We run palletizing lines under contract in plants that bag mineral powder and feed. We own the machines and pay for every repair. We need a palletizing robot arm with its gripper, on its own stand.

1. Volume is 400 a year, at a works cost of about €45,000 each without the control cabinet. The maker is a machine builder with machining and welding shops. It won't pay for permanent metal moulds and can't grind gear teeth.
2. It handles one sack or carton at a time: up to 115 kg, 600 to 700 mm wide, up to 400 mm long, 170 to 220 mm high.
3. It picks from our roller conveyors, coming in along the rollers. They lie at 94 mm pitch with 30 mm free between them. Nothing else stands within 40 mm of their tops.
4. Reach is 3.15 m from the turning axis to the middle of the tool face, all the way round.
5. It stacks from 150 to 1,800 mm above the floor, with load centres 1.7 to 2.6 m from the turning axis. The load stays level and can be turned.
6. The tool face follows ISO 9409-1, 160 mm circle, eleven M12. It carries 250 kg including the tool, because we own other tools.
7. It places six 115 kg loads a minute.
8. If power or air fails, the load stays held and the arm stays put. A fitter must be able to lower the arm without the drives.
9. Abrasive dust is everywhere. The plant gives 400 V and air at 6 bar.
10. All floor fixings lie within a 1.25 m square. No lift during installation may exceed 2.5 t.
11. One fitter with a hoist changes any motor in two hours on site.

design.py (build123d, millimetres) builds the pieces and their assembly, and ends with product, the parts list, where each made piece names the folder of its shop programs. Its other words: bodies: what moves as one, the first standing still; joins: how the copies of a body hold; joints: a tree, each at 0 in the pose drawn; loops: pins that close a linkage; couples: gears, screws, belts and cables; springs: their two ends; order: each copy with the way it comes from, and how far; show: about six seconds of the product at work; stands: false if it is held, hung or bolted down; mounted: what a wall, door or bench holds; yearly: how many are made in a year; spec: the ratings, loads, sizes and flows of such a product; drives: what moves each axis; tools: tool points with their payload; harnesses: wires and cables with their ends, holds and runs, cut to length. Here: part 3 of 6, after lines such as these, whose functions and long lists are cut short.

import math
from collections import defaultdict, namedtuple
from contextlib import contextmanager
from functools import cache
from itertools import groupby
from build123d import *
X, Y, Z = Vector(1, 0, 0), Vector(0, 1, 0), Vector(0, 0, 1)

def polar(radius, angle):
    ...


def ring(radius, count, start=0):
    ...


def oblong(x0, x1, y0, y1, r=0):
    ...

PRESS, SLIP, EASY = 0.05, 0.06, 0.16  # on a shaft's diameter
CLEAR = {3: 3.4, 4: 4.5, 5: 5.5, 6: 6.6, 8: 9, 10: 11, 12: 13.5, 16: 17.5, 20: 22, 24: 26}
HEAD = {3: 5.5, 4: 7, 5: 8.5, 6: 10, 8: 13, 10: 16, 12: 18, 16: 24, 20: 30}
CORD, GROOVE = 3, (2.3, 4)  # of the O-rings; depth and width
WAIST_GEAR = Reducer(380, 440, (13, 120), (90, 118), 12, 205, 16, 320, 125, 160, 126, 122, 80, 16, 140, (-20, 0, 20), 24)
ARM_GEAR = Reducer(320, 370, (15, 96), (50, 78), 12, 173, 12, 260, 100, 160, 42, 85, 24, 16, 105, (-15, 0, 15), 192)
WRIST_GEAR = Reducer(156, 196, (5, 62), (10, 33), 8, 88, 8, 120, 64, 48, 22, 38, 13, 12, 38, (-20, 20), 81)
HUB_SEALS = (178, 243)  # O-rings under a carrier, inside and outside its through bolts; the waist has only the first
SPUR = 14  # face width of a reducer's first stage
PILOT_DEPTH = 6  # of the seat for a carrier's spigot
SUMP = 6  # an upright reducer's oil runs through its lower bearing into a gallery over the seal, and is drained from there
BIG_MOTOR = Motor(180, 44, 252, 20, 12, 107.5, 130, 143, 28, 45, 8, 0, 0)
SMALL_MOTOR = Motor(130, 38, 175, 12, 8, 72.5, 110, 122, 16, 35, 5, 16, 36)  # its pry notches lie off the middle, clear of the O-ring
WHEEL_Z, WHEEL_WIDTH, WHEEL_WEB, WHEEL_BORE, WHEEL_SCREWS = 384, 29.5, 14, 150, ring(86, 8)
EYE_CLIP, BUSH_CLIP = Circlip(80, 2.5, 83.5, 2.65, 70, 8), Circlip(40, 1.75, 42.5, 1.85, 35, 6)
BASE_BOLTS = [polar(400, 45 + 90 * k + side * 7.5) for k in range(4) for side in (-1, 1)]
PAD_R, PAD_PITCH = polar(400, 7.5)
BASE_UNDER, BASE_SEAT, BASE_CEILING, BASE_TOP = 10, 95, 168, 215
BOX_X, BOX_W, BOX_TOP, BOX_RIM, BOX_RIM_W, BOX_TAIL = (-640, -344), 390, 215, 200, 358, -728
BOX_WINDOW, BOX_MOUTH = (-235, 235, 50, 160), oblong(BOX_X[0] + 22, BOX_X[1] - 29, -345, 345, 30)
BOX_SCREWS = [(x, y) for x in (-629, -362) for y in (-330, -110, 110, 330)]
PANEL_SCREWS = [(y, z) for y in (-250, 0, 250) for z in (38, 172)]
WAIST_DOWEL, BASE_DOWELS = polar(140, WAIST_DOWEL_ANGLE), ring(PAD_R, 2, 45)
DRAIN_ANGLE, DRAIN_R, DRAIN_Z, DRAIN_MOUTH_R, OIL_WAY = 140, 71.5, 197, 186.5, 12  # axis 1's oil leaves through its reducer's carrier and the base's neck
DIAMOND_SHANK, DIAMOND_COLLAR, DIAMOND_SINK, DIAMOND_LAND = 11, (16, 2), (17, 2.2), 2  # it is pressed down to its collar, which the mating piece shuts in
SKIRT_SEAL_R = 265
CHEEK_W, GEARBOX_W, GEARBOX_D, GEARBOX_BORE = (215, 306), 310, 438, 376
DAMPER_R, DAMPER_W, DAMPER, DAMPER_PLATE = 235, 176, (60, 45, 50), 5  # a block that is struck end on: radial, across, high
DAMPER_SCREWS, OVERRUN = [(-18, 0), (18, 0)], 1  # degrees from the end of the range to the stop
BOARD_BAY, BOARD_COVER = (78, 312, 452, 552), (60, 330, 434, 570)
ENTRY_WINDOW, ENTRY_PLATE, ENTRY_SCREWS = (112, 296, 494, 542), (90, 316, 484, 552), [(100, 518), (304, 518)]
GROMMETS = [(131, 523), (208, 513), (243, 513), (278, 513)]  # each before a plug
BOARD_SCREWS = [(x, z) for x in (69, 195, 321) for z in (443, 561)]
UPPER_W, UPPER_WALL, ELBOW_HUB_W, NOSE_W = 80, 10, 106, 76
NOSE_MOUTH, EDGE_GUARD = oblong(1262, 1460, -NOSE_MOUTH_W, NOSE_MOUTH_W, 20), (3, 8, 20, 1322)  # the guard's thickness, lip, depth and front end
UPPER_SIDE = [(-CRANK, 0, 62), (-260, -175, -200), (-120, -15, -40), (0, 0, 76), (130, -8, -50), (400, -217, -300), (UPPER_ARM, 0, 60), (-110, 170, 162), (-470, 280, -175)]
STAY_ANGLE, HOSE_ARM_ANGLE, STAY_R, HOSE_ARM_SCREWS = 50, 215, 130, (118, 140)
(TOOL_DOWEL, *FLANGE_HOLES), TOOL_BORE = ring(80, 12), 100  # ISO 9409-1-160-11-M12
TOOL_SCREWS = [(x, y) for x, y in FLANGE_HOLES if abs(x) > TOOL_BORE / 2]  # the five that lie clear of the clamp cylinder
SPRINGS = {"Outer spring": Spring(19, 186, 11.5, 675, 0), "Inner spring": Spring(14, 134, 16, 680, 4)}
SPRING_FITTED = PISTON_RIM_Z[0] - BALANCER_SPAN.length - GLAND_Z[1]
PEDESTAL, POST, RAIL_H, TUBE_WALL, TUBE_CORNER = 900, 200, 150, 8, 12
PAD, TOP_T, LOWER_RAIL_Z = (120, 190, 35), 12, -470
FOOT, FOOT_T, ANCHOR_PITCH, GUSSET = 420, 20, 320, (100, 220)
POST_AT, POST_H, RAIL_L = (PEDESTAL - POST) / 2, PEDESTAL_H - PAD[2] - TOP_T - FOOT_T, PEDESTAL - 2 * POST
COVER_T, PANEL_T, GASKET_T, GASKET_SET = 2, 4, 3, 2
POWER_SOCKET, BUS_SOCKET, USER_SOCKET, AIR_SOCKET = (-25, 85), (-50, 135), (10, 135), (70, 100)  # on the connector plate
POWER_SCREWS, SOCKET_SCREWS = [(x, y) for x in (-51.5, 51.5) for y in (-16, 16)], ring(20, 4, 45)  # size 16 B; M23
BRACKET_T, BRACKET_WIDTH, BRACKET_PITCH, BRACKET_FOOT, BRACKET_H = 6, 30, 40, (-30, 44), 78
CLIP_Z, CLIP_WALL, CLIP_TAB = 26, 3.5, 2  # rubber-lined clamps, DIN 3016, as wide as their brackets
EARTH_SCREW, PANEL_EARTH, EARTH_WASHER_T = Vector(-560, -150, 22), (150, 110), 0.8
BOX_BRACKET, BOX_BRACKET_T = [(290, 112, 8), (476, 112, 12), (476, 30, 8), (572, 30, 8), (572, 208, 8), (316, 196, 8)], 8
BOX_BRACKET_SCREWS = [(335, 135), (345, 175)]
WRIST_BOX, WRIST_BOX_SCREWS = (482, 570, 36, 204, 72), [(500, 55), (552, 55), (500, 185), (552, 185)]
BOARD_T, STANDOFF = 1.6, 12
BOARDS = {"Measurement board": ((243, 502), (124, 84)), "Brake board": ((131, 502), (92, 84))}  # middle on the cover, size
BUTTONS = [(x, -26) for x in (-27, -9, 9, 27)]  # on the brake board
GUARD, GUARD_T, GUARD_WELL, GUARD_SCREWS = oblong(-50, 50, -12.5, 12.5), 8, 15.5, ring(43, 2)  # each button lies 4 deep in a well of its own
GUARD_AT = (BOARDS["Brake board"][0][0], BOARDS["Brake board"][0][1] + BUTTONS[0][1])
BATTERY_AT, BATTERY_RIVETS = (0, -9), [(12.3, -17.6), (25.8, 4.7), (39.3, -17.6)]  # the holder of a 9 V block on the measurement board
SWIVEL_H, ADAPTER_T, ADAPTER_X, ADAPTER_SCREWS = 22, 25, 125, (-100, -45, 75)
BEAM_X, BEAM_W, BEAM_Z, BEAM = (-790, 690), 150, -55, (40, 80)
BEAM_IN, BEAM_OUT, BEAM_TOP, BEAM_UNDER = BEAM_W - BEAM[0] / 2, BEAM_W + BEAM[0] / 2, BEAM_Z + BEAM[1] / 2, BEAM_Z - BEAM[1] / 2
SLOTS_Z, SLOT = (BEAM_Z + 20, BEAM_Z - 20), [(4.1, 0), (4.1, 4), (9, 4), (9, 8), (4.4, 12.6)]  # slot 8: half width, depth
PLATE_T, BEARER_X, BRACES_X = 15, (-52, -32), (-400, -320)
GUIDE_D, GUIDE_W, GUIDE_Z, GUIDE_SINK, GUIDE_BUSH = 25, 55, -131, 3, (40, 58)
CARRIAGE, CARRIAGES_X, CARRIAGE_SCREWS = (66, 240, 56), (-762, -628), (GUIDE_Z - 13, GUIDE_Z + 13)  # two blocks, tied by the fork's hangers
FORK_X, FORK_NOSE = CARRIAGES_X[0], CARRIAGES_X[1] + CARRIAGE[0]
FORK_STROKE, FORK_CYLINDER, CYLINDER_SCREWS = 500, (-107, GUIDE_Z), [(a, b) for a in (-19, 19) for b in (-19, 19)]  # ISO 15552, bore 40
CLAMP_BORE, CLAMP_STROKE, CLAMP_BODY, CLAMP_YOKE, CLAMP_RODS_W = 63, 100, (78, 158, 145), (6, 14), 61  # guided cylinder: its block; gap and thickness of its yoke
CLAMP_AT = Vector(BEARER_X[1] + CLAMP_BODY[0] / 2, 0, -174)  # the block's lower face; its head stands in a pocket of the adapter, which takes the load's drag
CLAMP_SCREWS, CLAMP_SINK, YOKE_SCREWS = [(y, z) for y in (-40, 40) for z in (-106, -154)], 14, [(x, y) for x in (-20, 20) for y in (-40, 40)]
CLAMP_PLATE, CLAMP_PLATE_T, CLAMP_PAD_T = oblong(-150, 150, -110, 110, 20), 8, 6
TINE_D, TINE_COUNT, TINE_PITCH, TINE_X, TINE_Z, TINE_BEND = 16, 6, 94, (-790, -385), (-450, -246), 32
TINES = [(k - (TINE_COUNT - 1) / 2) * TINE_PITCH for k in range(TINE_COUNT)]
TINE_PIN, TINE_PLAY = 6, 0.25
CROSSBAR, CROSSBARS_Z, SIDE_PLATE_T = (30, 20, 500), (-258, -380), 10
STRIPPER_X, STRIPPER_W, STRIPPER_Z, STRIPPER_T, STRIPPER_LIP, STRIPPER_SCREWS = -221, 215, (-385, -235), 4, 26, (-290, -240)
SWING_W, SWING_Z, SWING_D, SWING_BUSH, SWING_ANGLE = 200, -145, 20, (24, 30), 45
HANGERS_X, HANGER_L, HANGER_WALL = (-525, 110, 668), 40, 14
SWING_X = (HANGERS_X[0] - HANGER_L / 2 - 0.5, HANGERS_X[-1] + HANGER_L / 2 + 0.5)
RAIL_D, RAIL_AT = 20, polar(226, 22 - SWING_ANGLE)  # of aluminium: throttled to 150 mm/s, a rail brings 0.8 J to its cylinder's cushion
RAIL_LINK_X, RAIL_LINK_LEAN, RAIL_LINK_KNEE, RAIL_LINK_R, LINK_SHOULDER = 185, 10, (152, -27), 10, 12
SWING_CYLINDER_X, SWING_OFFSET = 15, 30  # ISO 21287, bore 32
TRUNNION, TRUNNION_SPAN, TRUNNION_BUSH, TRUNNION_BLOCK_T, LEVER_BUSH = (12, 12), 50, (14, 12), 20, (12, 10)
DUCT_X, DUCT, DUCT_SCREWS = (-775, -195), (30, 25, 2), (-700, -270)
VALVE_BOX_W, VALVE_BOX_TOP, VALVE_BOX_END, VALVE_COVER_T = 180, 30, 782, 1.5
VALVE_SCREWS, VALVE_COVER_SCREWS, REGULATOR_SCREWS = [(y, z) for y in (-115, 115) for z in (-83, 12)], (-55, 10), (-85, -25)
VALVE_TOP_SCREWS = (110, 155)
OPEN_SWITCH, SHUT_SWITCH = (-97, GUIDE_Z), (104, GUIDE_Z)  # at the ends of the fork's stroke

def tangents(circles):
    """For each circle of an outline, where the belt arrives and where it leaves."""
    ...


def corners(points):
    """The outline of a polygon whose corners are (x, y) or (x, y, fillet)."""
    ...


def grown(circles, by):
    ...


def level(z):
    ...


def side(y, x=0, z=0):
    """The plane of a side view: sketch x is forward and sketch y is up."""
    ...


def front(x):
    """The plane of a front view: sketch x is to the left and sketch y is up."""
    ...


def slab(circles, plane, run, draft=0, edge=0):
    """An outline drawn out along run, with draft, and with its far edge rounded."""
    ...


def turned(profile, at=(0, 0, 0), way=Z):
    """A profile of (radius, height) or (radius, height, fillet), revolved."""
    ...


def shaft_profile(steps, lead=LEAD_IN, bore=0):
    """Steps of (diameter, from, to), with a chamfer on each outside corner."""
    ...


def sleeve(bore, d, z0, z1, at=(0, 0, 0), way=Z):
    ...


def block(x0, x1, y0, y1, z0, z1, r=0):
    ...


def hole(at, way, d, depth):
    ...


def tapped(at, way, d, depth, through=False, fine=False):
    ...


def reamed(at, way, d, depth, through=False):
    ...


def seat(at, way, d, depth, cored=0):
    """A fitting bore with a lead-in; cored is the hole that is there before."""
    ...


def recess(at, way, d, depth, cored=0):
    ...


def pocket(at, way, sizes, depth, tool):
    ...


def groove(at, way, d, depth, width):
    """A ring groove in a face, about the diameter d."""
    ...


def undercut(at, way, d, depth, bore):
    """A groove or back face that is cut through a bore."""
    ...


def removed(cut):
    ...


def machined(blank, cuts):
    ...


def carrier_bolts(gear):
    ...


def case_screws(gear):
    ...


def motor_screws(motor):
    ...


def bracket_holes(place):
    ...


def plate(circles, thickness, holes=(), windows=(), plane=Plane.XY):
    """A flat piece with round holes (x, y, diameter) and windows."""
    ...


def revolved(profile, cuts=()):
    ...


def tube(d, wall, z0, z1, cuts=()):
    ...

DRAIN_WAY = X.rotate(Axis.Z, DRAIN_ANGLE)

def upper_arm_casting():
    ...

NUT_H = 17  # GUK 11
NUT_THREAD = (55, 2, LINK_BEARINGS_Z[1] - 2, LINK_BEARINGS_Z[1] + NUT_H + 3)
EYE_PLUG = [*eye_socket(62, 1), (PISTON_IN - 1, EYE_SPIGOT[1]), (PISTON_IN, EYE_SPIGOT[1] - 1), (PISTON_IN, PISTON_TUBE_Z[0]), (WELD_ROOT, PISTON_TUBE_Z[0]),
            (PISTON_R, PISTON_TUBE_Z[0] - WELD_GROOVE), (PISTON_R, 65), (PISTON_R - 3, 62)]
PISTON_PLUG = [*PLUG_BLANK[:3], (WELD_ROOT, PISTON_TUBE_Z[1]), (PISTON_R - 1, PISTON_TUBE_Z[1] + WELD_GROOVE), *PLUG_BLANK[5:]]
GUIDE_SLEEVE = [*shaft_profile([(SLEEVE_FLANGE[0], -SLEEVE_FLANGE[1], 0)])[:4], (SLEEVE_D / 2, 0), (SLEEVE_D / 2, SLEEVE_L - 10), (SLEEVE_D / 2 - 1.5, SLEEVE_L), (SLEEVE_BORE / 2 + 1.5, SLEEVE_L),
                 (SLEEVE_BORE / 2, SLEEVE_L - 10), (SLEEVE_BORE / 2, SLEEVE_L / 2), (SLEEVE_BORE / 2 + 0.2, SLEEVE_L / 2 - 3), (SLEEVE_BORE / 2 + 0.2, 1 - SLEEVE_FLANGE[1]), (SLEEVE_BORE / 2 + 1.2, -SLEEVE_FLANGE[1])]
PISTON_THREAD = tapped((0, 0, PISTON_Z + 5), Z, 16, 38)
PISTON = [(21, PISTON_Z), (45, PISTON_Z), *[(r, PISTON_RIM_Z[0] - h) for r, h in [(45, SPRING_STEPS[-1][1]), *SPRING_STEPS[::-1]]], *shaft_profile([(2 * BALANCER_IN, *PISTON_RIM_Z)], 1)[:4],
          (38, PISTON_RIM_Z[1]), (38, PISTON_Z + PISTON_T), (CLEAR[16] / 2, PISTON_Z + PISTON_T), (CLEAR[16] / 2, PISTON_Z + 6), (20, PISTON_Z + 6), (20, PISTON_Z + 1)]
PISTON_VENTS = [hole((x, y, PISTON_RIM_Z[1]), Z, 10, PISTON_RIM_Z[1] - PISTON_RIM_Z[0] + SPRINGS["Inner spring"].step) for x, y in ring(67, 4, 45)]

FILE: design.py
def make_eye_plug():
    return revolved(EYE_PLUG)


def make_piston_plug():
    return revolved(PISTON_PLUG, [PISTON_THREAD])


def make_piston():
    return revolved(PISTON, PISTON_VENTS)


def make_guide_sleeve():
    return revolved(GUIDE_SLEEVE)


def make_spring(name):
    spring = SPRINGS[name]
    return tube(spring.d, spring.wire, 0, SPRING_FITTED - 2 * spring.step)


# ================================================================ pedestal
def box_section(w, h, length):
    return plate(oblong(-w / 2, w / 2, -h / 2, h / 2, TUBE_CORNER), length, windows=[grown(oblong(-w / 2, w / 2, -h / 2, h / 2, TUBE_CORNER), -TUBE_WALL)])


PAD_OUTLINE = oblong(-PAD[0] / 2, PAD[0] / 2, -PAD[1] / 2, PAD[1] / 2)
# The pads are faced in one plane, drilled and reamed on the welded pedestal.
PAD_CUTS = [*[tapped((0, s * PAD_PITCH, PAD[2]), Z, 24, PAD[2], True) for s in (1, -1)], reamed((0, 0, PAD[2]), Z, 20, 26)]
RAIL_VENT = hole((0, -RAIL_H / 2, RAIL_L / 2), -Y, 8, TUBE_WALL)


def make_post():
    return box_section(POST, POST, POST_H)


def make_rail():
    return machined(box_section(POST, RAIL_H, RAIL_L), [RAIL_VENT])


def make_top_plate():
    return plate(oblong(-PEDESTAL / 2, PEDESTAL / 2, -PEDESTAL / 2, PEDESTAL / 2, TUBE_CORNER), TOP_T, [(x, y, 32) for x, y in BASE_BOLTS])  # the taps run out in these holes


def make_pad():
    return machined(plate(PAD_OUTLINE, PAD[2]), PAD_CUTS)


def make_foot():
    return plate(oblong(-FOOT / 2, FOOT / 2, -FOOT / 2, FOOT / 2, 15), FOOT_T, [(0, 0, 40), *[(a * ANCHOR_PITCH / 2, b * ANCHOR_PITCH / 2, CLEAR[24]) for a in (1, -1) for b in (1, -1)]])


def make_gusset():
    return plate(corners([(0, 0), (GUSSET[0], 0), (GUSSET[0], 20), (25, GUSSET[1]), (0, GUSSET[1])]), FOOT_T)


# ================================================================ covers, gaskets, brackets, boards
def clearance(spots, d):
    return [(x, y, CLEAR[d]) for x, y in spots]


def shifted(spots, by):
    return [(x + by[0], y + by[1]) for x, y in spots]


def board_holes(name):
    w, h = BOARDS[name][1]
    return [(a * (w / 2 - 5), b * (h / 2 - 5)) for a in (1, -1) for b in (1, -1)]


BASE_COVER, PANEL = oblong(BOX_X[0], BOX_X[1] - 7, 2 - BOX_RIM_W, BOX_RIM_W - 2, 10), oblong(-262, 262, 27, 183, 10)


def make_base_cover():
    return plate(BASE_COVER, COVER_T, clearance(BOX_SCREWS, 6))


def make_base_gasket():
    return plate(BASE_COVER, GASKET_T, clearance(BOX_SCREWS, 6), [BOX_MOUTH])


def connector_plate_blank():
    x, y = POWER_SOCKET
    return plate(PANEL, PANEL_T, [*clearance(PANEL_SCREWS, 6), (*BUS_SOCKET, 24), (*USER_SOCKET, 24), (*AIR_SOCKET, 16.5)], [oblong(x - 43, x + 43, y - 17.5, y + 17.5, 3)])


SOCKET_HOLES = [*[tapped((x, y, 0), -Z, 4, PANEL_T, True) for x, y in shifted(POWER_SCREWS, POWER_SOCKET) + shifted(SOCKET_SCREWS, BUS_SOCKET) + shifted(SOCKET_SCREWS, USER_SOCKET)],
                tapped((*PANEL_EARTH, 0), -Z, 6, PANEL_T, True)]  # the plate is masked round the earth screw


def make_connector_plate():
    return machined(connector_plate_blank(), SOCKET_HOLES)


def make_connector_gasket():
    return plate(PANEL, GASKET_T, clearance(PANEL_SCREWS, 6), [oblong(*BOX_WINDOW, 15)])


def make_board_cover():
    standoffs = [(x, y, 4.2) for name, (at, _) in BOARDS.items() for x, y in shifted(board_holes(name), at)]
    return plate(oblong(*BOARD_COVER, 10), COVER_T, [*clearance(BOARD_SCREWS, 6), *clearance(shifted(GUARD_SCREWS, GUARD_AT), 4), *standoffs, *[(x, y, 10) for x, y in shifted(BUTTONS, BOARDS["Brake board"][0])]])


GUARD_CUTS = [*[hole((x, 0, GUARD_T), Z, GUARD_WELL, GUARD_T) for x, _ in BUTTONS], *[tapped((x, y, GUARD_T), Z, 4, GUARD_T, True) for x, y in GUARD_SCREWS]]


def make_button_guard():
    return machined(plate(GUARD, GUARD_T), GUARD_CUTS)


def make_entry_plate():
    return plate(oblong(*ENTRY_PLATE, 10), PANEL_T, [*clearance(ENTRY_SCREWS, 6), *[(x, z, 20) for x, z in GROMMETS]])


def make_entry_gasket():
    return plate(oblong(*ENTRY_PLATE, 10), GASKET_T, clearance(ENTRY_SCREWS, 6), [oblong(*ENTRY_WINDOW, 12)])


def make_board_gasket():
    return plate(oblong(*BOARD_COVER, 10), GASKET_T, clearance(BOARD_SCREWS, 6), [oblong(*BOARD_BAY, 14)])


def bare_board(name, holes=()):
    w, h = BOARDS[name][1]
    return plate(oblong(-w / 2, w / 2, -h / 2, h / 2), BOARD_T, [*[(x, y, 3.2) for x, y in board_holes(name)], *holes])


def make_measurement_board():
    return bare_board("Measurement board", [(x, y, 2.3) for x, y in shifted(BATTERY_RIVETS, BATTERY_AT)])


def make_brake_board():
    return bare_board("Brake board")


def bent_strip():
    (y0, y1), t = BRACKET_FOOT, BRACKET_T
    return slab(corners([(y0, 0), (y1, 0, 2 * t), (y1, BRACKET_H), (y1 - t, BRACKET_H), (y1 - t, t, t), (y0, t)]), front(-BRACKET_WIDTH / 2), X * BRACKET_WIDTH)


def clip_middle(d):
    """The middle of a cable clamp, from its screw."""
    return Vector(0, d / 2 + 12, d / 2 + CLIP_WALL + 0.5)


CLIP_HOLE = tapped((0, BRACKET_FOOT[1], CLIP_Z), Y, 6, BRACKET_T, True)
FLOOR_BRACKET_HOLES = [hole(at, -Z, CLEAR[6], BRACKET_T) for at in bracket_holes(Plane.XY)]
ARM_BRACKET_HOLES = [*[tapped(at, -Z, 6, BRACKET_T, True) for at in bracket_holes(Plane.XY)], CLIP_HOLE]
HOSE_GUIDE_R, HOSE_GUIDE_H = 262, 34


def make_floor_bracket():
    return machined(bent_strip(), [*FLOOR_BRACKET_HOLES, CLIP_HOLE])


def make_arm_bracket():
    return machined(bent_strip(), ARM_BRACKET_HOLES)


def make_box_bracket():
    return plate(corners(BOX_BRACKET), BOX_BRACKET_T, [*clearance(BOX_BRACKET_SCREWS, 8), *clearance(WRIST_BOX_SCREWS, 6), (WRIST_BOX[0] + 36, 160, 22)])


def make_hose_arm():
    return plate([(HOSE_ARM_SCREWS[0], 0, 14), (HOSE_GUIDE_R, 0, 14)], BOX_BRACKET_T, [*[(r, 0, CLEAR[8]) for r in HOSE_ARM_SCREWS], (HOSE_GUIDE_R, 0, CLEAR[6])])


# ================================================================ gripper
def beam_section():
    """Outline and voids of the 40 x 80 profile, about its middle."""
    a, b = BEAM[0] / 2, BEAM[1] / 2
    notch = [(-u, v) for u, v in SLOT] + SLOT[::-1]
    half = [*[(u, -b + v) for u, v in notch], (a - 2, -b), (a, 2 - b), *[(a - v, z - BEAM_Z + u) for z in SLOTS_Z[::-1] for u, v in notch], (a, b - 2), (a - 2, b)]
    boxes = [(0, 0, 17, 8), *[(p * 14.5, q * 34.5, 3, 3) for p in (1, -1) for q in (1, -1)]]
    return half + [(-u, -v) for u, v in half], [[(u - w, v - h), (u + w, v - h), (u + w, v + h), (u - w, v + h)] for u, v, w, h in boxes]


BEAM_CORE = 6.8
CROSS_SCREWS = [*[(x, SLOTS_Z[0]) for x in ADAPTER_SCREWS], *[(x, z) for x in BRACES_X for z in SLOTS_Z]]
BEAM_CUTS = [*[hole((x, BEAM[0] / 2, z - BEAM_Z), Y, 8.2, BEAM[0]) for x, z in CROSS_SCREWS],
             *[tapped((x, 0, z - BEAM_Z), way, 8, 24) for x, way in zip(BEAM_X, (-X, X)) for z in SLOTS_Z]]


def make_beam():
    outline, voids = beam_section()
    return machined(plate(corners(outline), BEAM_X[1] - BEAM_X[0], [(0, z - BEAM_Z, BEAM_CORE) for z in SLOTS_Z], map(corners, voids), front(BEAM_X[0])), BEAM_CUTS)


# The gripper's cross plates lie flat: x is to the left, y is up, and z is forward.
def through(spots, d, thickness):
    return [hole((x, y, thickness), Z, d, thickness) for x, y in spots]


GUIDES, BEAM_ENDS = [(s * GUIDE_W, GUIDE_Z) for s in (1, -1)], [(s * BEAM_W, z) for s in (1, -1) for z in SLOTS_Z]

BEARER_T, BEARER_H, BEARER_SINK = BEARER_X[1] - BEARER_X[0], 69, 10.5
ADAPTER = oblong(-ADAPTER_X, ADAPTER_X, -BEAM_IN, BEAM_IN)
ADAPTER_Z, ADAPTER_SINK = -SWIVEL_H - ADAPTER_T, 12
ADAPTER_CUTS = [recess((0, 0, ADAPTER_T), Z, TOOL_BORE - 20, 8), seat((0, 0, ADAPTER_T), Z, TOOL_BORE, 8, TOOL_BORE - 20),
                *through(TOOL_SCREWS, CLEAR[12], ADAPTER_T), recess((*TOOL_DOWEL, ADAPTER_T), Z, *DIAMOND_SINK), reamed((*TOOL_DOWEL, ADAPTER_T), Z, 12, 16)]
CLAMP_POCKET = pocket((CLAMP_AT.X, 0, 0), -Z, (CLAMP_BODY[0] + 0.2, CLAMP_BODY[1] + 2), CLAMP_AT.Z + CLAMP_BODY[2] + 0.5 - ADAPTER_Z, 12)
ADAPTER_SINKS = [recess((x, y, 0), -Z, 20, ADAPTER_SINK, CLEAR[12]) for x, y in TOOL_SCREWS]
ADAPTER_EDGE = [tapped((x, s * BEAM_IN, SLOTS_Z[0] - ADAPTER_Z), Y * s, 8, 22) for x in ADAPTER_SCREWS for s in (1, -1)]
REAR_PLATE = corners([(BEAM_OUT, BEAM_TOP, 4), (-BEAM_OUT, BEAM_TOP, 4), (-BEAM_OUT, BEAM_UNDER, 10), (-115, -155, 10), (115, -155, 10), (BEAM_OUT, BEAM_UNDER, 10)])
REAR_PLATE_CUTS = [*[seat((x, y, PLATE_T), Z, GUIDE_D + 0.05, GUIDE_SINK) for x, y in GUIDES], *through(GUIDES, CLEAR[10], PLATE_T), *through(BEAM_ENDS, CLEAR[8], PLATE_T),
                   *through([OPEN_SWITCH], 12.5, PLATE_T)]
BEARER = corners([(BEAM_OUT, BEAM_UNDER, 2), (-BEAM_OUT, BEAM_UNDER, 2), (-BEAM_OUT, BEAM_UNDER - BEARER_H, 6), (BEAM_OUT, BEAM_UNDER - BEARER_H, 6)])
BEARER_CUTS = [*[cut for x, y in GUIDES for cut in (seat((x, y, 0), -Z, GUIDE_D + 0.05, GUIDE_SINK), recess((x, y, BEARER_T), Z, 18, BEARER_SINK))], recess((*FORK_CYLINDER, 0), -Z, 35.2, BEARER_T + 0.5),
               *[hole((x, y, 0), -Z, d, BEARER_T) for x, y, d in (*clearance(GUIDES, 10), *clearance(shifted(CYLINDER_SCREWS, FORK_CYLINDER), 6), (*SHUT_SWITCH, 12.5))],
               *[tapped((x, y, 0), -Z, 8, BEARER_T, True) for x, y in CLAMP_SCREWS]]
BEARER_EDGE = [hole((s * BEAM_W, BEAM_UNDER, BEARER_T / 2), Y, CLEAR[8], BEARER_H) for s in (1, -1)]
BRACE = oblong(-BEAM_IN, BEAM_IN, BEAM_Z - 30, BEAM_Z + 30)
BRACE_EDGE = [tapped((s * BEAM_IN, z, PLATE_T / 2), X * s, 8, 22) for z in SLOTS_Z for s in (1, -1)]
FRONT_PLATE = oblong(-VALVE_BOX_W, VALVE_BOX_W, BEAM_UNDER, VALVE_BOX_TOP)
FRONT_PLATE_CUTS = [pocket((0, -36, PLATE_T), Z, (220, 72), PLATE_T + 0.5, 16), *through(BEAM_ENDS, CLEAR[8], PLATE_T), *[tapped((x, y, PLATE_T), Z, 6, PLATE_T, True) for x, y in VALVE_SCREWS]]
FRONT_PLATE_EDGE = [*[tapped((s * VALVE_BOX_W, z, PLATE_T / 2), X * s, 6, 12) for z in VALVE_COVER_SCREWS for s in (1, -1)],
                    *[tapped((x, VALVE_BOX_TOP, PLATE_T / 2), Y, 6, 14) for x in REGULATOR_SCREWS + VALVE_TOP_SCREWS]]
CARRIAGE_END = oblong(-CARRIAGE[1] / 2, CARRIAGE[1] / 2, GUIDE_Z - CARRIAGE[2] / 2, GUIDE_Z + CARRIAGE[2] / 2)
BUSH_FLOOR = 2  # a circlip keeps each ball bushing against it
BUSH_END = BUSH_FLOOR + GUIDE_BUSH[1] + 0.1
CARRIAGE_CUTS = [*[cut for x, y in GUIDES for cut in (recess((x, y, CARRIAGE[0]), Z, GUIDE_D + 7, CARRIAGE[0] + 0.5), seat((x, y, CARRIAGE[0]), Z, GUIDE_BUSH[0], CARRIAGE[0] - BUSH_FLOOR, GUIDE_D + 7),
                                                      undercut((x, y, BUSH_END + BUSH_CLIP.width), Z, BUSH_CLIP.groove, BUSH_CLIP.width, BUSH_CLIP.bore))],
                 tapped((*FORK_CYLINDER, CARRIAGE[0]), Z, 12, 26, fine=True)]
CARRIAGE_EDGE = [tapped((s * CARRIAGE[1] / 2, z, CARRIAGE[0] / 2), X * s, 8, 18) for z in CARRIAGE_SCREWS for s in (1, -1)]
HANGER = [(BEAM_OUT + 2, BEAM_TOP - 7, 2), (BEAM_OUT + 8, SWING_Z - 15, 8), (SWING_W, SWING_Z, 23), (BEAM_OUT + HANGER_WALL + 20, BEAM_UNDER, -20), (BEAM_OUT + HANGER_WALL - 2, BEAM_TOP - 7, 2)]
HANGER_CUTS = [seat((SWING_W, SWING_Z, HANGER_L), Z, SWING_BUSH[0], HANGER_L + 0.5)]
TRUNNION_W, TRUNNION_FOOT = SWING_W + SWING_OFFSET, BEAM_OUT + HANGER_WALL
TRUNNION_BLOCK = corners([(w, BEAM_Z + s * h, r) for s in (1, -1) for w, h, r in ((BEAM_OUT, 32, 2), (TRUNNION_FOOT, 32, 2), (TRUNNION_FOOT, 9, 4.5), (TRUNNION_W + 13, 14, 10))[::s]])
TRUNNION_BLOCK_CUTS = [seat((TRUNNION_W, BEAM_Z, TRUNNION_BLOCK_T), Z, TRUNNION_BUSH[0], TRUNNION_BLOCK_T + 0.5)]
HANGER_EDGE, TRUNNION_BLOCK_EDGE = ([hole((BEAM_OUT, z, t / 2), -X, CLEAR[8], HANGER_WALL) for z in SLOTS_Z] for t in (HANGER_L, TRUNNION_BLOCK_T))
TRUNNION_BLOCKS_X = [SWING_CYLINDER_X + s * (TRUNNION_SPAN + 0.5 + TRUNNION_BLOCK_T) / 2 for s in (-1, 1)]


def make_adapter():
    return machined(plate(ADAPTER, ADAPTER_T), [*ADAPTER_CUTS, CLAMP_POCKET, *ADAPTER_SINKS, *ADAPTER_EDGE])


def make_rear_plate():
    return machined(plate(REAR_PLATE, PLATE_T), REAR_PLATE_CUTS)


def make_bearer():
    return machined(plate(BEARER, BEARER_T), BEARER_CUTS + BEARER_EDGE)


def make_cross_brace():
    return machined(plate(BRACE, PLATE_T), BRACE_EDGE)


def make_front_plate():
    return machined(plate(FRONT_PLATE, PLATE_T), FRONT_PLATE_CUTS + FRONT_PLATE_EDGE)


def make_carriage():
    return machined(plate(CARRIAGE_END, CARRIAGE[0]), CARRIAGE_CUTS + CARRIAGE_EDGE)


def make_shaft_hanger():
    return machined(plate(HANGER, HANGER_L), HANGER_CUTS + HANGER_EDGE)


def make_trunnion_block():
    return machined(plate(TRUNNION_BLOCK, TRUNNION_BLOCK_T), TRUNNION_BLOCK_CUTS + TRUNNION_BLOCK_EDGE)


def end_threads(length, d):
    return [tapped((0, 0, 0), -Z, d, 2.5 * d), tapped((0, 0, length), Z, d, 2.5 * d)]


GUIDE_L, SIDE_RAIL_L = BEARER_X[0] - BEAM_X[0] + 2 * GUIDE_SINK, SWING_X[1] - SWING_X[0]
SWING_HUB, CROSS_PIN = 17, 5
SWING_PINS_X = (SWING_X[0] - SIDE_PLATE_T / 2, SWING_CYLINDER_X, SWING_X[1] + SIDE_PLATE_T / 2)
SWING_SHAFT_X = (SWING_X[0] - SIDE_PLATE_T - 4, SWING_X[1] + SIDE_PLATE_T + 4)
LINK_PIN_WAY = X.rotate(Axis.Z, RAIL_LINK_LEAN)
SWING_SHAFT_CUTS = [*[reamed((0, SWING_D / 2, x), Y, CROSS_PIN, SWING_D, True) for x in SWING_PINS_X], reamed(LINK_PIN_WAY * SWING_D / 2 + Z * RAIL_LINK_X, LINK_PIN_WAY, CROSS_PIN, SWING_D, True)]
HUB_CUTS = [reamed((0, 0, SIDE_PLATE_T), Z, SWING_D + 0.05, SIDE_PLATE_T, True), reamed((0, 21, SIDE_PLATE_T / 2), Y, CROSS_PIN, 42, True)]
LEVER_R = SWING_OFFSET / math.cos(math.radians(SWING_ANGLE))
LINK_LEVERS = {s: RAIL_LINK_LEAN + s * (90 + SWING_ANGLE) for s in (1, -1)}  # with the rails open
LINK_EYES = {s: Vector(s * SWING_W, SWING_Z) + polar(LEVER_R, angle) for s, angle in LINK_LEVERS.items()}
RAIL_LINK_SPAN = LINK_EYES[1] - LINK_EYES[-1]
RAIL_LINK_HOLES = [tapped((x, 0, SIDE_PLATE_T), Z, 8, SIDE_PLATE_T, True) for x in (0, RAIL_LINK_SPAN.length)]


def make_guide_rod():
    return tube(GUIDE_D, GUIDE_D / 2, 0, GUIDE_L, end_threads(GUIDE_L, 10))


def make_side_rail():
    return tube(RAIL_D, RAIL_D / 2, 0, SIDE_RAIL_L, end_threads(SIDE_RAIL_L, 8))


def make_swing_shaft():
    return tube(SWING_D, SWING_D / 2, *SWING_SHAFT_X, SWING_SHAFT_CUTS)


def swing_arm_blank():
    return plate([(0, 0, SWING_HUB + 1), (*RAIL_AT, 15), (*polar(84, 25), 12)], SIDE_PLATE_T, [(0, 0, SWING_D - 0.4), (*polar(80, -2), 30)])


def swing_lever_blank():
    return plate([(0, 0, SWING_HUB), (LEVER_R, 0, 14)], SIDE_PLATE_T, [(0, 0, SWING_D - 0.4)])


RAIL_HOLE = hole((*RAIL_AT, SIDE_PLATE_T), Z, CLEAR[8], SIDE_PLATE_T)
LEVER_EYE = reamed((LEVER_R, 0, SIDE_PLATE_T), Z, *LEVER_BUSH, True)


def make_swing_arm():
    return machined(swing_arm_blank(), [*HUB_CUTS, RAIL_HOLE])


def make_swing_lever():
    return machined(swing_lever_blank(), [*HUB_CUTS, LEVER_EYE])


def rail_link_blank():
    (x, y), r = RAIL_LINK_KNEE, RAIL_LINK_R
    return plate([(0, 0, r), (x, y + 4 * r, 5 * r), (RAIL_LINK_SPAN.length, 0, r), (x, y + 4 * r, -3 * r)], SIDE_PLATE_T)


def make_rail_link():
    return machined(rail_link_blank(), RAIL_LINK_HOLES)


DUCT_CUTS = [hole((0, 0, x), -Y, CLEAR[8], DUCT[2]) for x in DUCT_SCREWS]


def make_cable_duct():
    a, h, wall = DUCT[0] / 2, *DUCT[1:]
    return machined(plate(corners([(-a, 0), (a, 0), (a, h), (a - wall, h), (a - wall, wall), (wall - a, wall), (wall - a, h), (-a, h)]), DUCT_X[1] - DUCT_X[0], plane=level(DUCT_X[0])), DUCT_CUTS)


TINE_PIN_HOLE = hole((TINE_X[0] - TINE_D / 2, 0, CROSSBARS_Z[0]), -X, TINE_PIN, TINE_D)


def make_tine():
    with BuildPart() as tine:
        with BuildLine(Plane.XZ) as line:
            FilletPolyline((TINE_X[0], TINE_Z[1]), (TINE_X[0], TINE_Z[0]), (TINE_X[1], TINE_Z[0]), radius=TINE_BEND)
        with BuildSketch(Plane((TINE_X[0], 0, TINE_Z[1]))):
            Circle(TINE_D / 2)
        sweep(path=line.line)
        chamfer([edge for face in tine.faces().filter_by(GeomType.PLANE) for edge in face.edges()], 2)
        add(removed(TINE_PIN_HOLE), mode=Mode.SUBTRACT)
    return tine.part


# Each tine hangs on a spring pin through the top crossbar, which sets its height and direction, where it is bent least.
# A set screw in the lower crossbar holds it against the side of the hole on which the load pries it. No weld softens it.
TINE_HOLES = [hole((0, y, CROSSBAR[1] / 2), Z, TINE_D + TINE_PLAY, CROSSBAR[1]) for y in TINES]
CROSSBAR_CUTS = [*TINE_HOLES, *[tapped((CROSSBAR[0] / 2, y, 0), X, 8, 9, True) for y in TINES]]
TOP_CROSSBAR_CUTS = [*[hole((-CROSSBAR[0] / 2, y, 0), -X, TINE_PIN, CROSSBAR[0]) for y in TINES], *TINE_HOLES]


def crossbar_blank():
    w, h, length = CROSSBAR
    return block(-w / 2, w / 2, -length / 2, length / 2, -h / 2, h / 2)


def make_crossbar():
    return machined(crossbar_blank(), CROSSBAR_CUTS)


def make_top_crossbar():
    return machined(crossbar_blank(), TOP_CROSSBAR_CUTS)


FORK_SCREWS, STRIPPER_HANGER_SCREWS = [(x + CARRIAGE[0] / 2, z) for x in CARRIAGES_X for z in CARRIAGE_SCREWS], [(x, z) for x in STRIPPER_SCREWS for z in SLOTS_Z]


def make_fork_hanger():
    back, top, under, foot = TINE_X[0] + CROSSBAR[0] / 2, GUIDE_Z + CARRIAGE[2] / 2, GUIDE_Z - CARRIAGE[2] / 2, CROSSBARS_Z[1] - 16
    return plate(corners([(back, foot, 3), (back + 20, foot, 8), (back + 45, CROSSBARS_Z[0], 60), (back + 45, under, 40), (FORK_NOSE, under, 6), (FORK_NOSE, top, 6), (back, top, 6)]),
                 SIDE_PLATE_T, [(x, z, 10) for x, z in FORK_SCREWS])


def make_stripper_hanger():
    face, back, foot, top = STRIPPER_X - STRIPPER_T, STRIPPER_SCREWS[0] - 15, STRIPPER_Z[0] + 3 * STRIPPER_T, BEAM_TOP - 5
    return plate(corners([(face, foot), (face, top, 6), (back, top, 6), (back, BEAM_UNDER, 20), (face - 20, foot, 4)]), BRACKET_T, clearance(STRIPPER_HANGER_SCREWS, 8))


def make_stripper_plate():
    x, (z0, z1), t = STRIPPER_X, STRIPPER_Z, STRIPPER_T
    return slab(corners([(x, z1), (x - t, z1), (x - t, z0 + t, t), (x - STRIPPER_LIP, z0 + t), (x - STRIPPER_LIP, z0), (x, z0, 2 * t)]), side(-STRIPPER_W), Y * 2 * STRIPPER_W)


def make_clamp_plate():
    return plate(CLAMP_PLATE, CLAMP_PLATE_T, clearance(YOKE_SCREWS, 8))


CLAMP_PAD_HOLES = [(x, y, 18) for x, y in YOKE_SCREWS]


def make_clamp_pad():
    return plate(CLAMP_PLATE, CLAMP_PAD_T, CLAMP_PAD_HOLES)


VALVE_COVER_H, VALVE_COVER_DEPTH, VALVE_COVER_MID = (VALVE_BOX_TOP - BEAM_UNDER) / 2, VALVE_BOX_END - BEAM_X[1], (VALVE_BOX_TOP + BEAM_UNDER) / 2


def make_valve_cover():
    """A folded tray, lying on its face."""
    t, depth, holes_z = VALVE_COVER_T, VALVE_COVER_DEPTH, VALVE_COVER_DEPTH - PLATE_T / 2
    channel = lambda a: corners([(-a - t, 0, 2 * t), (a + t, 0, 2 * t), (a + t, depth), (a, depth), (a, t, t), (-a, t, t), (-a, depth), (-a - t, depth)])
    with BuildPart() as cover:
        add(slab(channel(VALVE_BOX_W), side(2 * t - VALVE_COVER_H), Y * 2 * (VALVE_COVER_H - 2 * t)))
        add(slab(channel(VALVE_COVER_H), front(2 * t - VALVE_BOX_W), X * 2 * (VALVE_BOX_W - 2 * t)))
        add([sleeve(0, CLEAR[6], -200, 200, (0, z - VALVE_COVER_MID, holes_z), X) for z in VALVE_COVER_SCREWS], mode=Mode.SUBTRACT)
        add([sleeve(0, CLEAR[6], 0, 100, (-y, 0, holes_z), Y) for y in REGULATOR_SCREWS + VALVE_TOP_SCREWS], mode=Mode.SUBTRACT)
    return cover.part


# ================================================================ bought parts
def hexagon(across, z0, z1):
    return slab(corners(ring(across / math.sqrt(3), 6)), level(z0), Z * (z1 - z0))


def joined(solids, less=()):
    with BuildPart() as part:
        add(list(solids))
        if less:
            add(list(less), mode=Mode.SUBTRACT)
    return part.part


KEY = {3: 2.5, 4: 3, 6: 5, 8: 6, 10: 8, 12: 10, 16: 14}


def make_cap_screw(d, length):
    return joined([turned(shaft_profile([(d, -length, 0)], d / 16)[:2] + [(d / 2, 0), (HEAD[d] / 2, 0), (HEAD[d] / 2, 0.9 * d), (HEAD[d] / 2 - 0.1 * d, d), (0, d), (0, -length)])], [hexagon(KEY[d], 0.45 * d, d)])


def make_button_screw(d, length):
    return joined([turned([(0, -length), (d / 2, -length), (d / 2, 0), (0.875 * d, 0), (0.875 * d, 0.1 * d), (0.7 * d, 0.35 * d), (0.42 * d, 0.55 * d), (0, 0.55 * d)])], [hexagon(0.62 * d, 0.15 * d, d)])


def make_sunk_screw(length):
    return joined([turned([(0, -length), (5, -length), (5, -6.2), (11.2, 0), (0, 0)])], [hexagon(6, -4, 0)])


def make_link_screw():
    """Its shoulder stands on z = 0."""
    top = LINK_SHOULDER + 7
    return joined([turned(shaft_profile([(8, -13, 0), (10, 0, LINK_SHOULDER), (16, LINK_SHOULDER, top)], 0.3))], [hexagon(5, top - 4, top)])


def make_set_screw(d, length):
    return joined([turned(shaft_profile([(d, -length, 0)], d / 8))], [hexagon(d / 2, -d / 2, 0)])


def make_taper_plug(d, length):
    return joined([turned(shaft_profile([(d, -length, 0)], 0.6))], [hexagon(d / 2, -length / 2, 0)])


def make_base_bolt():
    return joined([hexagon(36, 0, 15), sleeve(0, 24, -130, 0)])


def make_nut(d, across, height):
    return joined([hexagon(across, 0, height)], [sleeve(0, d, 0, height)])


def make_ring(bore, d, height):
    return tube(d, (d - bore) / 2, 0, height)


def make_dowel(d, length):
    return revolved(shaft_profile([(d, 0, length)], d / 10))


def make_diamond_pin(d, length):
    """A round shank of p6, so that it can't turn, a collar, and a head that is relieved to two lands on the y axis."""
    neck, r = DIAMOND_SHANK + DIAMOND_COLLAR[1], (d - SLIP) / 2
    x, y = DIAMOND_LAND / 2, math.sqrt(r ** 2 - (DIAMOND_LAND / 2) ** 2)
    relief = [(x, y), (x + y * math.tan(math.radians(30)), 0), (x, -y), (x, -d), (d, -d), (d, d), (x, d)]
    with BuildPart() as dowel:
        add(turned(shaft_profile([(d + 0.025, 0, DIAMOND_SHANK), (2 * r, DIAMOND_SHANK, length)], d / 10)))
        add(sleeve(0, DIAMOND_COLLAR[0], DIAMOND_SHANK, neck))
        with PolarLocations(0, 2):
            add(slab(corners(relief), level(neck), Z * (length - neck)), mode=Mode.SUBTRACT)
    return dowel.part


def make_spring_pin(d, length):
    return joined([turned(shaft_profile([(d, 0, length)], 0.4))], [sleeve(0, 0.6 * d, 0, length), block(-0.25, 0.25, 0, d, 0, length)])


O_RINGS = {"Waist": 2 * SKIRT_SEAL_R, "Cover": GEARBOX_BORE + 10, "Inner": HUB_SEALS[0], "Outer": HUB_SEALS[1], "Motor": BIG_MOTOR.seal, "Wrist motor": SMALL_MOTOR.seal}


def make_o_ring(middle):
    with BuildPart() as o_ring:
        Torus(middle / 2, CORD / 2)
    return o_ring.part


def make_lip_seal(bore, d, width):
    return revolved([(bore / 2, 0), (bore / 2 + 2, 0), (bore / 2 + 3, width - 2), (d / 2 - 2, width - 2), (d / 2 - 2, 0), (d / 2, 0), (d / 2, width), (bore / 2 + 1, width)])


def make_circlip(clip):
    lugs = [(clip.inside / 2 - 0.1 * clip.lug, s * 0.85 * clip.lug, 0) for s in (1, -1)]
    return joined([sleeve(clip.inside, clip.groove, 0, clip.t), *[sleeve(0, clip.lug, 0, clip.t, at) for at in lugs]],
                  [block(0, clip.groove, -0.3 * clip.lug, 0.3 * clip.lug, 0, clip.t), *[sleeve(0, 0.4 * clip.lug, 0, clip.t, at) for at in lugs]])


def make_sealing_cap(d, width):
    """Its floor lies on z = 0."""
    return revolved([(0, 0), (d / 2, 0, 1), (d / 2, width), (d / 2 - 2, width), (d / 2 - 2, 2), (0, 2)])


def make_lock_nut():
    return joined([sleeve(NUT_THREAD[0], 75, 0, 13), sleeve(NUT_THREAD[0], 68, 13, NUT_H)], [Rot(0, 0, 90 * k) * block(34.5, 40, -3.5, 3.5, 0, 13) for k in range(4)])


def raceway(bearing, taper):
    bore, d, width = bearing
    return [(bore / 2 + (d - bore) * (0.38 + way * 0.04 * taper), z) for way, z in ((-1, 0.1 * width), (1, 0.9 * width))]


def make_inner_ring(bearing, taper=False):
    """With its rollers as one band"""
    bore, d, width = bearing
    r, (low, high) = bore / 2 + 0.18 * (d - bore), raceway(bearing, taper)
    return revolved([(bore / 2, 0, 1), (r, 0), (r, low[1]), (low[0] - 0.03, low[1]), (high[0] - 0.03, high[1]), (r, high[1]), (r, width), (bore / 2, width, 1)])


def make_outer_ring(bearing, taper=False):
    _, d, width = bearing
    (r0, z0), (r1, z1) = raceway(bearing, taper)
    mouth = [(r1, z1), (r1, width)] if taper else [(r1, z1 + 0.03), (r1 - 2, z1 + 0.03), (r1 - 2, width)]
    back = [(r0, 0), (r0, z0)] if taper else [(r0 - 2, 0), (r0 - 2, z0 - 0.03), (r0, z0 - 0.03)]
    return revolved([*back, *mouth, (d / 2, width, 1), (d / 2, 0, 1)])


# A reducer stands on its output face. Its teeth and lobes aren't drawn, and its discs and cranks ride with the carrier
def reducer_rows(gear):
    """Bore of the case, and from where to where the seal, the bearings and the discs lie."""
    (z0, z1), seal, bearing = gear.case_z, round(0.08 * gear.length), round(0.16 * gear.length)
    near = z0 + seal + SUMP * (gear is not ARM_GEAR)
    return (gear.body + gear.carrier) / 2, (z0, z0 + seal), (near, near + bearing), (near + bearing, z1 - bearing), (z1 - bearing, z1)


def reducer_posts(gear, gap=0):
    return [[(*polar(gear.bolt_r, 60 + 120 * k + a), gear.bolt / 2 + 4 + gap) for a in gear.bolt_angles] for k in range(3)]


def crank_d(gear):
    return round(0.26 * gear.length)


def case_seal_z(gear):
    """Where the O-ring lies on the spigot that enters the housing."""
    return gear.flange_z[1] + 10 if gear is WRIST_GEAR else gear.flange_z[0] - 10


WRIST_DRAIN = tapped((WRIST_GEAR.flange / 2, 0, WRIST_GEAR.flange_z[0] + 7), X, 10, 11, True, fine=True)


def make_reducer_case(gear):
    bore, _, _, (z0, z1), _ = reducer_rows(gear)
    outside = shaft_profile([(gear.body - SLIP, gear.case_z[0], gear.flange_z[0]), (gear.flange, *gear.flange_z), (gear.body - SLIP, gear.flange_z[1], gear.case_z[1])])[:-2]
    inside = [(bore / 2, gear.case_z[1]), (bore / 2, z1), (bore / 2 - 4, z1), (bore / 2 - 4, z0), (bore / 2, z0), (bore / 2, gear.case_z[0])]
    seal = groove((0, 0, case_seal_z(gear) + GROOVE[1] / 2), Z, gear.body - GROOVE[0], *GROOVE[::-1])
    drain = [WRIST_DRAIN, hole(WRIST_DRAIN.at, X, 9, (gear.flange - bore) / 2 + 1)] * (gear is WRIST_GEAR)
    return revolved(outside + inside, [seal, *drain, *[hole((x, y, gear.flange_z[1]), Z, CLEAR[gear.screw], gear.flange_z[1] - gear.flange_z[0]) for x, y in case_screws(gear)]])


def carrier_holes(gear):
    bolts = [hole((x, y, 0), -Z, CLEAR[gear.bolt], gear.length) if gear is ARM_GEAR else tapped((x, y, 0), -Z, gear.bolt, 2 * gear.bolt) for x, y in carrier_bolts(gear)]
    _, (_, floor), _, (discs, _), _ = reducer_rows(gear)
    oil_ways = [hole(DRAIN_WAY * DRAIN_R + Z * discs, Z, OIL_WAY - 2, discs + PILOT_DEPTH), hole(DRAIN_WAY * gear.carrier / 2 + Z * (floor + 4), DRAIN_WAY, 8, gear.carrier / 2 - DRAIN_R)]
    return bolts + [hole((*WAIST_DOWEL, 0), -Z, 12, 14), *oil_ways] * (gear is WAIST_GEAR)


def make_reducer_carrier(gear):
    z0, z1 = reducer_rows(gear)[3]
    body = [sleeve(0, gear.carrier, 0, z0), sleeve(0, gear.carrier, z1, gear.length), *[slab(post, level(z0), Z * (z1 - z0)) for post in reducer_posts(gear)]]
    if gear.pilot:
        body.append(turned(shaft_profile([(gear.pilot - SLIP, -5, 2)])))
    return joined(body, [sleeve(0, gear.bore, -PILOT_DEPTH if gear is WAIST_GEAR else z0 / 2, gear.length), sleeve(0, input_journal(gear) + 0.1, z1, gear.length), *map(removed, carrier_holes(gear)),
                         *[sleeve(0, crank_d(gear), z0 / 2, gear.length, (x, y, 0)) for x, y in ring(gear.crank_r, 3)]])


def make_reducer_disc(gear):
    bore, _, _, (z0, z1), _ = reducer_rows(gear)
    h = (z1 - z0) / 2 - 0.5
    return joined([sleeve(input_journal(gear) + 8, bore - 9, 0.5, h)], [*[slab(post, level(0), Z * h) for post in reducer_posts(gear, 3)], *[sleeve(0, crank_d(gear) + 6, 0, h, (x, y, 0)) for x, y in ring(gear.crank_r, 3)]])


def make_reducer_crank(gear):
    (z0, z1), d = reducer_rows(gear)[3], crank_d(gear)
    return revolved(shaft_profile([(d, z0 / 2, z0), (d + 6, z0, z1), (d, z1, gear.length + 2), (2 * (gear.crank_r - gear.gear_r) - 0.6, gear.length + 2, gear.length + 2 + SPUR)], 0.5))


def make_reducer_bearing(gear):
    bore, _, (z0, z1), *_ = reducer_rows(gear)
    return make_ring(gear.carrier, bore - 0.06, z1 - z0)


def make_reducer_seal(gear):
    bore, (z0, z1), *_ = reducer_rows(gear)
    return make_lip_seal(gear.carrier, bore, z1 - z0 - 1)


def input_journal(gear):
    return gear.bore + 14 if gear is WAIST_GEAR else gear.bore


def input_steps(gear, top):
    z0, z1, d = reducer_rows(gear)[3][1] - 0.05, gear.length + 0.05, input_journal(gear)
    return [(d + 6, z0 - 4, z0), (d, z0, z1), (2 * gear.gear_r, z1, top)]


def make_input_gear(gear, motor, top):
    z = gear.length + 2
    return joined([turned(shaft_profile(input_steps(gear, top), 0.5))],
                  [removed(seat((0, 0, top), Z, motor.shaft, top - z)), block(0, motor.shaft / 2 + 0.42 * motor.key, -motor.key / 2, motor.key / 2, z, top)])


CENTRE_GEAR_HOLES = [tapped((x, y, WHEEL_Z - BASE_TOP), Z, 8, 16, True) for x, y in WHEEL_SCREWS]


def make_centre_gear():
    gear, top = WAIST_GEAR, WHEEL_Z - BASE_TOP
    steps = [*input_steps(gear, top - 16), (196, top - 16, top), (WHEEL_BORE - SLIP, top, top + 10)]
    return revolved(shaft_profile(steps, bore=gear.bore), CENTRE_GEAR_HOLES)


# A motor stands on its flange, shaft down.
def motor_rows(motor):
    """Bore of the housing, and from where to where the stator, the brake and the resolver lie."""
    part = lambda a, b: (round(a * motor.length), round(b * motor.length))
    return motor.side - 26, part(0.14, 0.6), part(0.64, 0.78), part(0.86, 0.95)


def motor_sockets(motor):
    """On the side +y: an M23 socket for power, an M12 socket for resolver and thermistor, and an M8 socket for the brake"""
    power = Vector(0, motor.side / 2 + motor.box + 8, motor.length - 22)
    return [power + by for by in ((X * 0, X * 32, X * -30) if motor is BIG_MOTOR else (Z * 0, Z * -36, Z * -58))]


def make_motor_housing(motor):
    a, (bore, _, brake, resolver) = motor.side / 2, motor_rows(motor)
    octagon = lambda a: corners([(*Vector(a, s * (a - motor.corner)).rotate(Axis.Z, 90 * k).to_tuple()[:2], 8) for k in range(4) for s in (-1, 1)])
    seam, lid, lid_screws = motor.length - 44, motor.length - 9, ring(a - 10, 8, 22.5)
    box = [slab(oblong(-26, 26, motor.length - 92, motor.length - 4, 6), side(a - 2), Y * (motor.box + 2), edge=3)] if motor.box else []
    with BuildPart() as housing:
        add([block(-a, a, -a, a, 0, motor.flange, 12), turned(shaft_profile([(motor.spigot - SLIP, -4, 2)])), slab(octagon(a - 2), level(motor.flange), Z * (seam - motor.flange)),
             slab(octagon(a), level(seam), Z * 44, edge=5)])
        add(plate(octagon(a + 2), 1, windows=[grown(octagon(a), -1)], plane=level(lid)), mode=Mode.SUBTRACT)  # the end cover's joint
        add([sleeve(0, 9, motor.length - 4.5, motor.length, (x, y, 0)) for x, y in lid_screws], mode=Mode.SUBTRACT)
        add([Pos(x, y, motor.length - 4.5) * make_cap_screw(4, 2) for x, y in lid_screws])
        add([*box, *[sleeve(0, d, -11, 0, at, Y) for d, at in zip((23, 12, 8), motor_sockets(motor))]])
        add([turned([(0, -4), (motor.shaft / 2 + 4, -4), (motor.shaft / 2 + 4, 4), (motor.shaft + 3, 4), (motor.shaft + 3, 18), (bore / 2, 18), (bore / 2, brake[1]), (motor.shaft + 3, brake[1]),
                     (motor.shaft + 3, resolver[1] + 3), (0, resolver[1] + 3)]),
             *[block(s * a - 5, s * a + 5, s * motor.notch - 10, s * motor.notch + 10, 0, motor.flange / 2) for s in (1, -1)],  # to pry it off its spigot
             *[sleeve(0, CLEAR[motor.screw], 0, motor.flange, (x, y, 0)) for x, y in motor_screws(motor)],
             *[sleeve(0, 3.2 * motor.screw, motor.flange, motor.length, (x, y, 0)) for x, y in motor_screws(motor)]], mode=Mode.SUBTRACT)
    return housing.part


def make_motor_stator(motor):
    bore, (z0, z1), *_ = motor_rows(motor)
    return revolved([(0.3 * bore, z0 - 5), (0.44 * bore, z0 - 5), (0.44 * bore, z0 + 8), (bore / 2, z0 + 8), (bore / 2, z1 - 12), (0.44 * bore, z1 - 12), (0.44 * bore, z1), (0.3 * bore, z1)])


MOTOR_SHAFT_HOLE = tapped((0, 0, -BIG_MOTOR.shaft_l), -Z, 10, 20)


def make_motor_rotor(motor):
    bore, (z0, z1), _, resolver = motor_rows(motor)
    steps = [(motor.shaft, -motor.shaft_l, -6), (motor.shaft + 7, -6, z0 + 8), (0.6 * bore - 2, z0 + 8, z1 - 12), (motor.shaft + 7, z1 - 12, resolver[0]), (motor.shaft - 2, resolver[0], resolver[1])]
    key = block(0, motor.shaft / 2 + 0.375 * motor.key, -motor.key / 2, motor.key / 2, 3 - motor.shaft_l, -10)
    return joined([turned(shaft_profile(steps)), key], [removed(MOTOR_SHAFT_HOLE)] if motor is BIG_MOTOR else ())


def make_motor_bearing(motor):
    return make_ring(motor.shaft + 7.06, 2 * motor.shaft + 6, 14)


def make_motor_brake(motor):
    bore, _, (z0, z1), _ = motor_rows(motor)
    return revolved([(motor.shaft / 2 + 4, z0), (0.45 * bore, z0), (0.45 * bore, z0 + 8), (bore / 2, z0 + 8), (bore / 2, z1), (motor.shaft / 2 + 4, z1)])


def make_motor_resolver(motor):
    z0, z1 = motor_rows(motor)[3]
    return tube(2 * motor.shaft + 6, motor.shaft / 2 + 3.5, z0 + 1, z1)


def make_oil_plug():
    return joined([turned(shaft_profile([(16, -12, 0), (24, 0, 6)], 0.5))], [hexagon(8, -1, 6)])


def make_breather():
    return joined([turned(shaft_profile([(12, -10, 0)], 0.6)), hexagon(17, 0, 6)], [sleeve(0, 7, -10, 4)])


def make_drain_coupling():
    return joined([turned(shaft_profile([(16, -12, 0), (20, 0, 20), (28, 20, 40)], 0.5)), hexagon(23, 0, 10)])


def make_damper():
    """A polyurethane block, bonded to a steel plate."""
    a, b, h = DAMPER[0] / 2, DAMPER[1] / 2, DAMPER[2]
    return joined([slab(oblong(-a, a, -b, b, 6), level(0), Z * h, edge=3)], [sleeve(0, d, z, h, (x, y, 0)) for x, y in DAMPER_SCREWS for d, z in ((CLEAR[6], 0), (12, DAMPER_PLATE))])


def make_power_socket():
    return joined([block(-57, 57, -22, 22, 0, 4, 4), block(-46, 46, -21, 21, 4, 29, 4), block(-42, 42, -17, 17, -22, 0, 3)],
                  [block(-41, 41, -17, 17, 14, 29, 2), *[sleeve(0, CLEAR[4], 0, 4, (x, y, 0)) for x, y in POWER_SCREWS]])


def make_signal_socket():
    return joined([block(-19, 19, -19, 19, 0, 4, 4), sleeve(0, 23, -20, 24)], [sleeve(0, 19, 12, 24), *[sleeve(0, CLEAR[4], 0, 4, (x, y, 0)) for x, y in SOCKET_SCREWS]])


def make_air_bulkhead():
    return joined([sleeve(0, 16, -22, 24), hexagon(22, 0, 6)], [sleeve(0, 6, -22, 24)])


def make_grommet():
    """Its membrane, which closes round each cable, isn't drawn"""
    return revolved([(8.5, -2.5), (9.8, -2.5), (11.2, 0), (10.1, 0), (10.1, PANEL_T), (13, PANEL_T), (13, PANEL_T + 2), (8.5, PANEL_T + 2)])

def make_edge_guard():
    """A rubber channel, pushed over the rim of the upper arm's mouth."""
    t, lip, depth, end = EDGE_GUARD
    nose, back = tangents(UPPER_SIDE)[6][1], tangents(UPPER_SIDE)[7][0]
    with BuildPart() as guard:
        add(slab(corners([(p.X, p.Y + h) for p, h in ((nose, -depth), (nose, t), (back, t), (back, -depth))]), side(-UPPER_W), Y * 2 * UPPER_W))
        add(plate(grown(NOSE_MOUTH, lip), 200, windows=[grown(NOSE_MOUTH, -t)]), mode=Mode.INTERSECT)
        add([block(end, end + 200, -UPPER_W, UPPER_W, 0, 200), upper_arm_casting()], mode=Mode.SUBTRACT)
    return guard.part


def make_cable_clamp(d):
    """Its band and its rubber lining as one"""
    a, r = BRACKET_WIDTH / 2, d / 2
    return joined([turned([(r, -a, 1.5), (r + CLIP_WALL, -a, 1), (r + CLIP_WALL, a, 1), (r, a, 1.5)], clip_middle(d), X), block(2.5 - a, a - 2.5, -9, clip_middle(d).Y, 0, CLIP_TAB, 3)], [sleeve(0, CLEAR[6], 0, CLIP_TAB)])
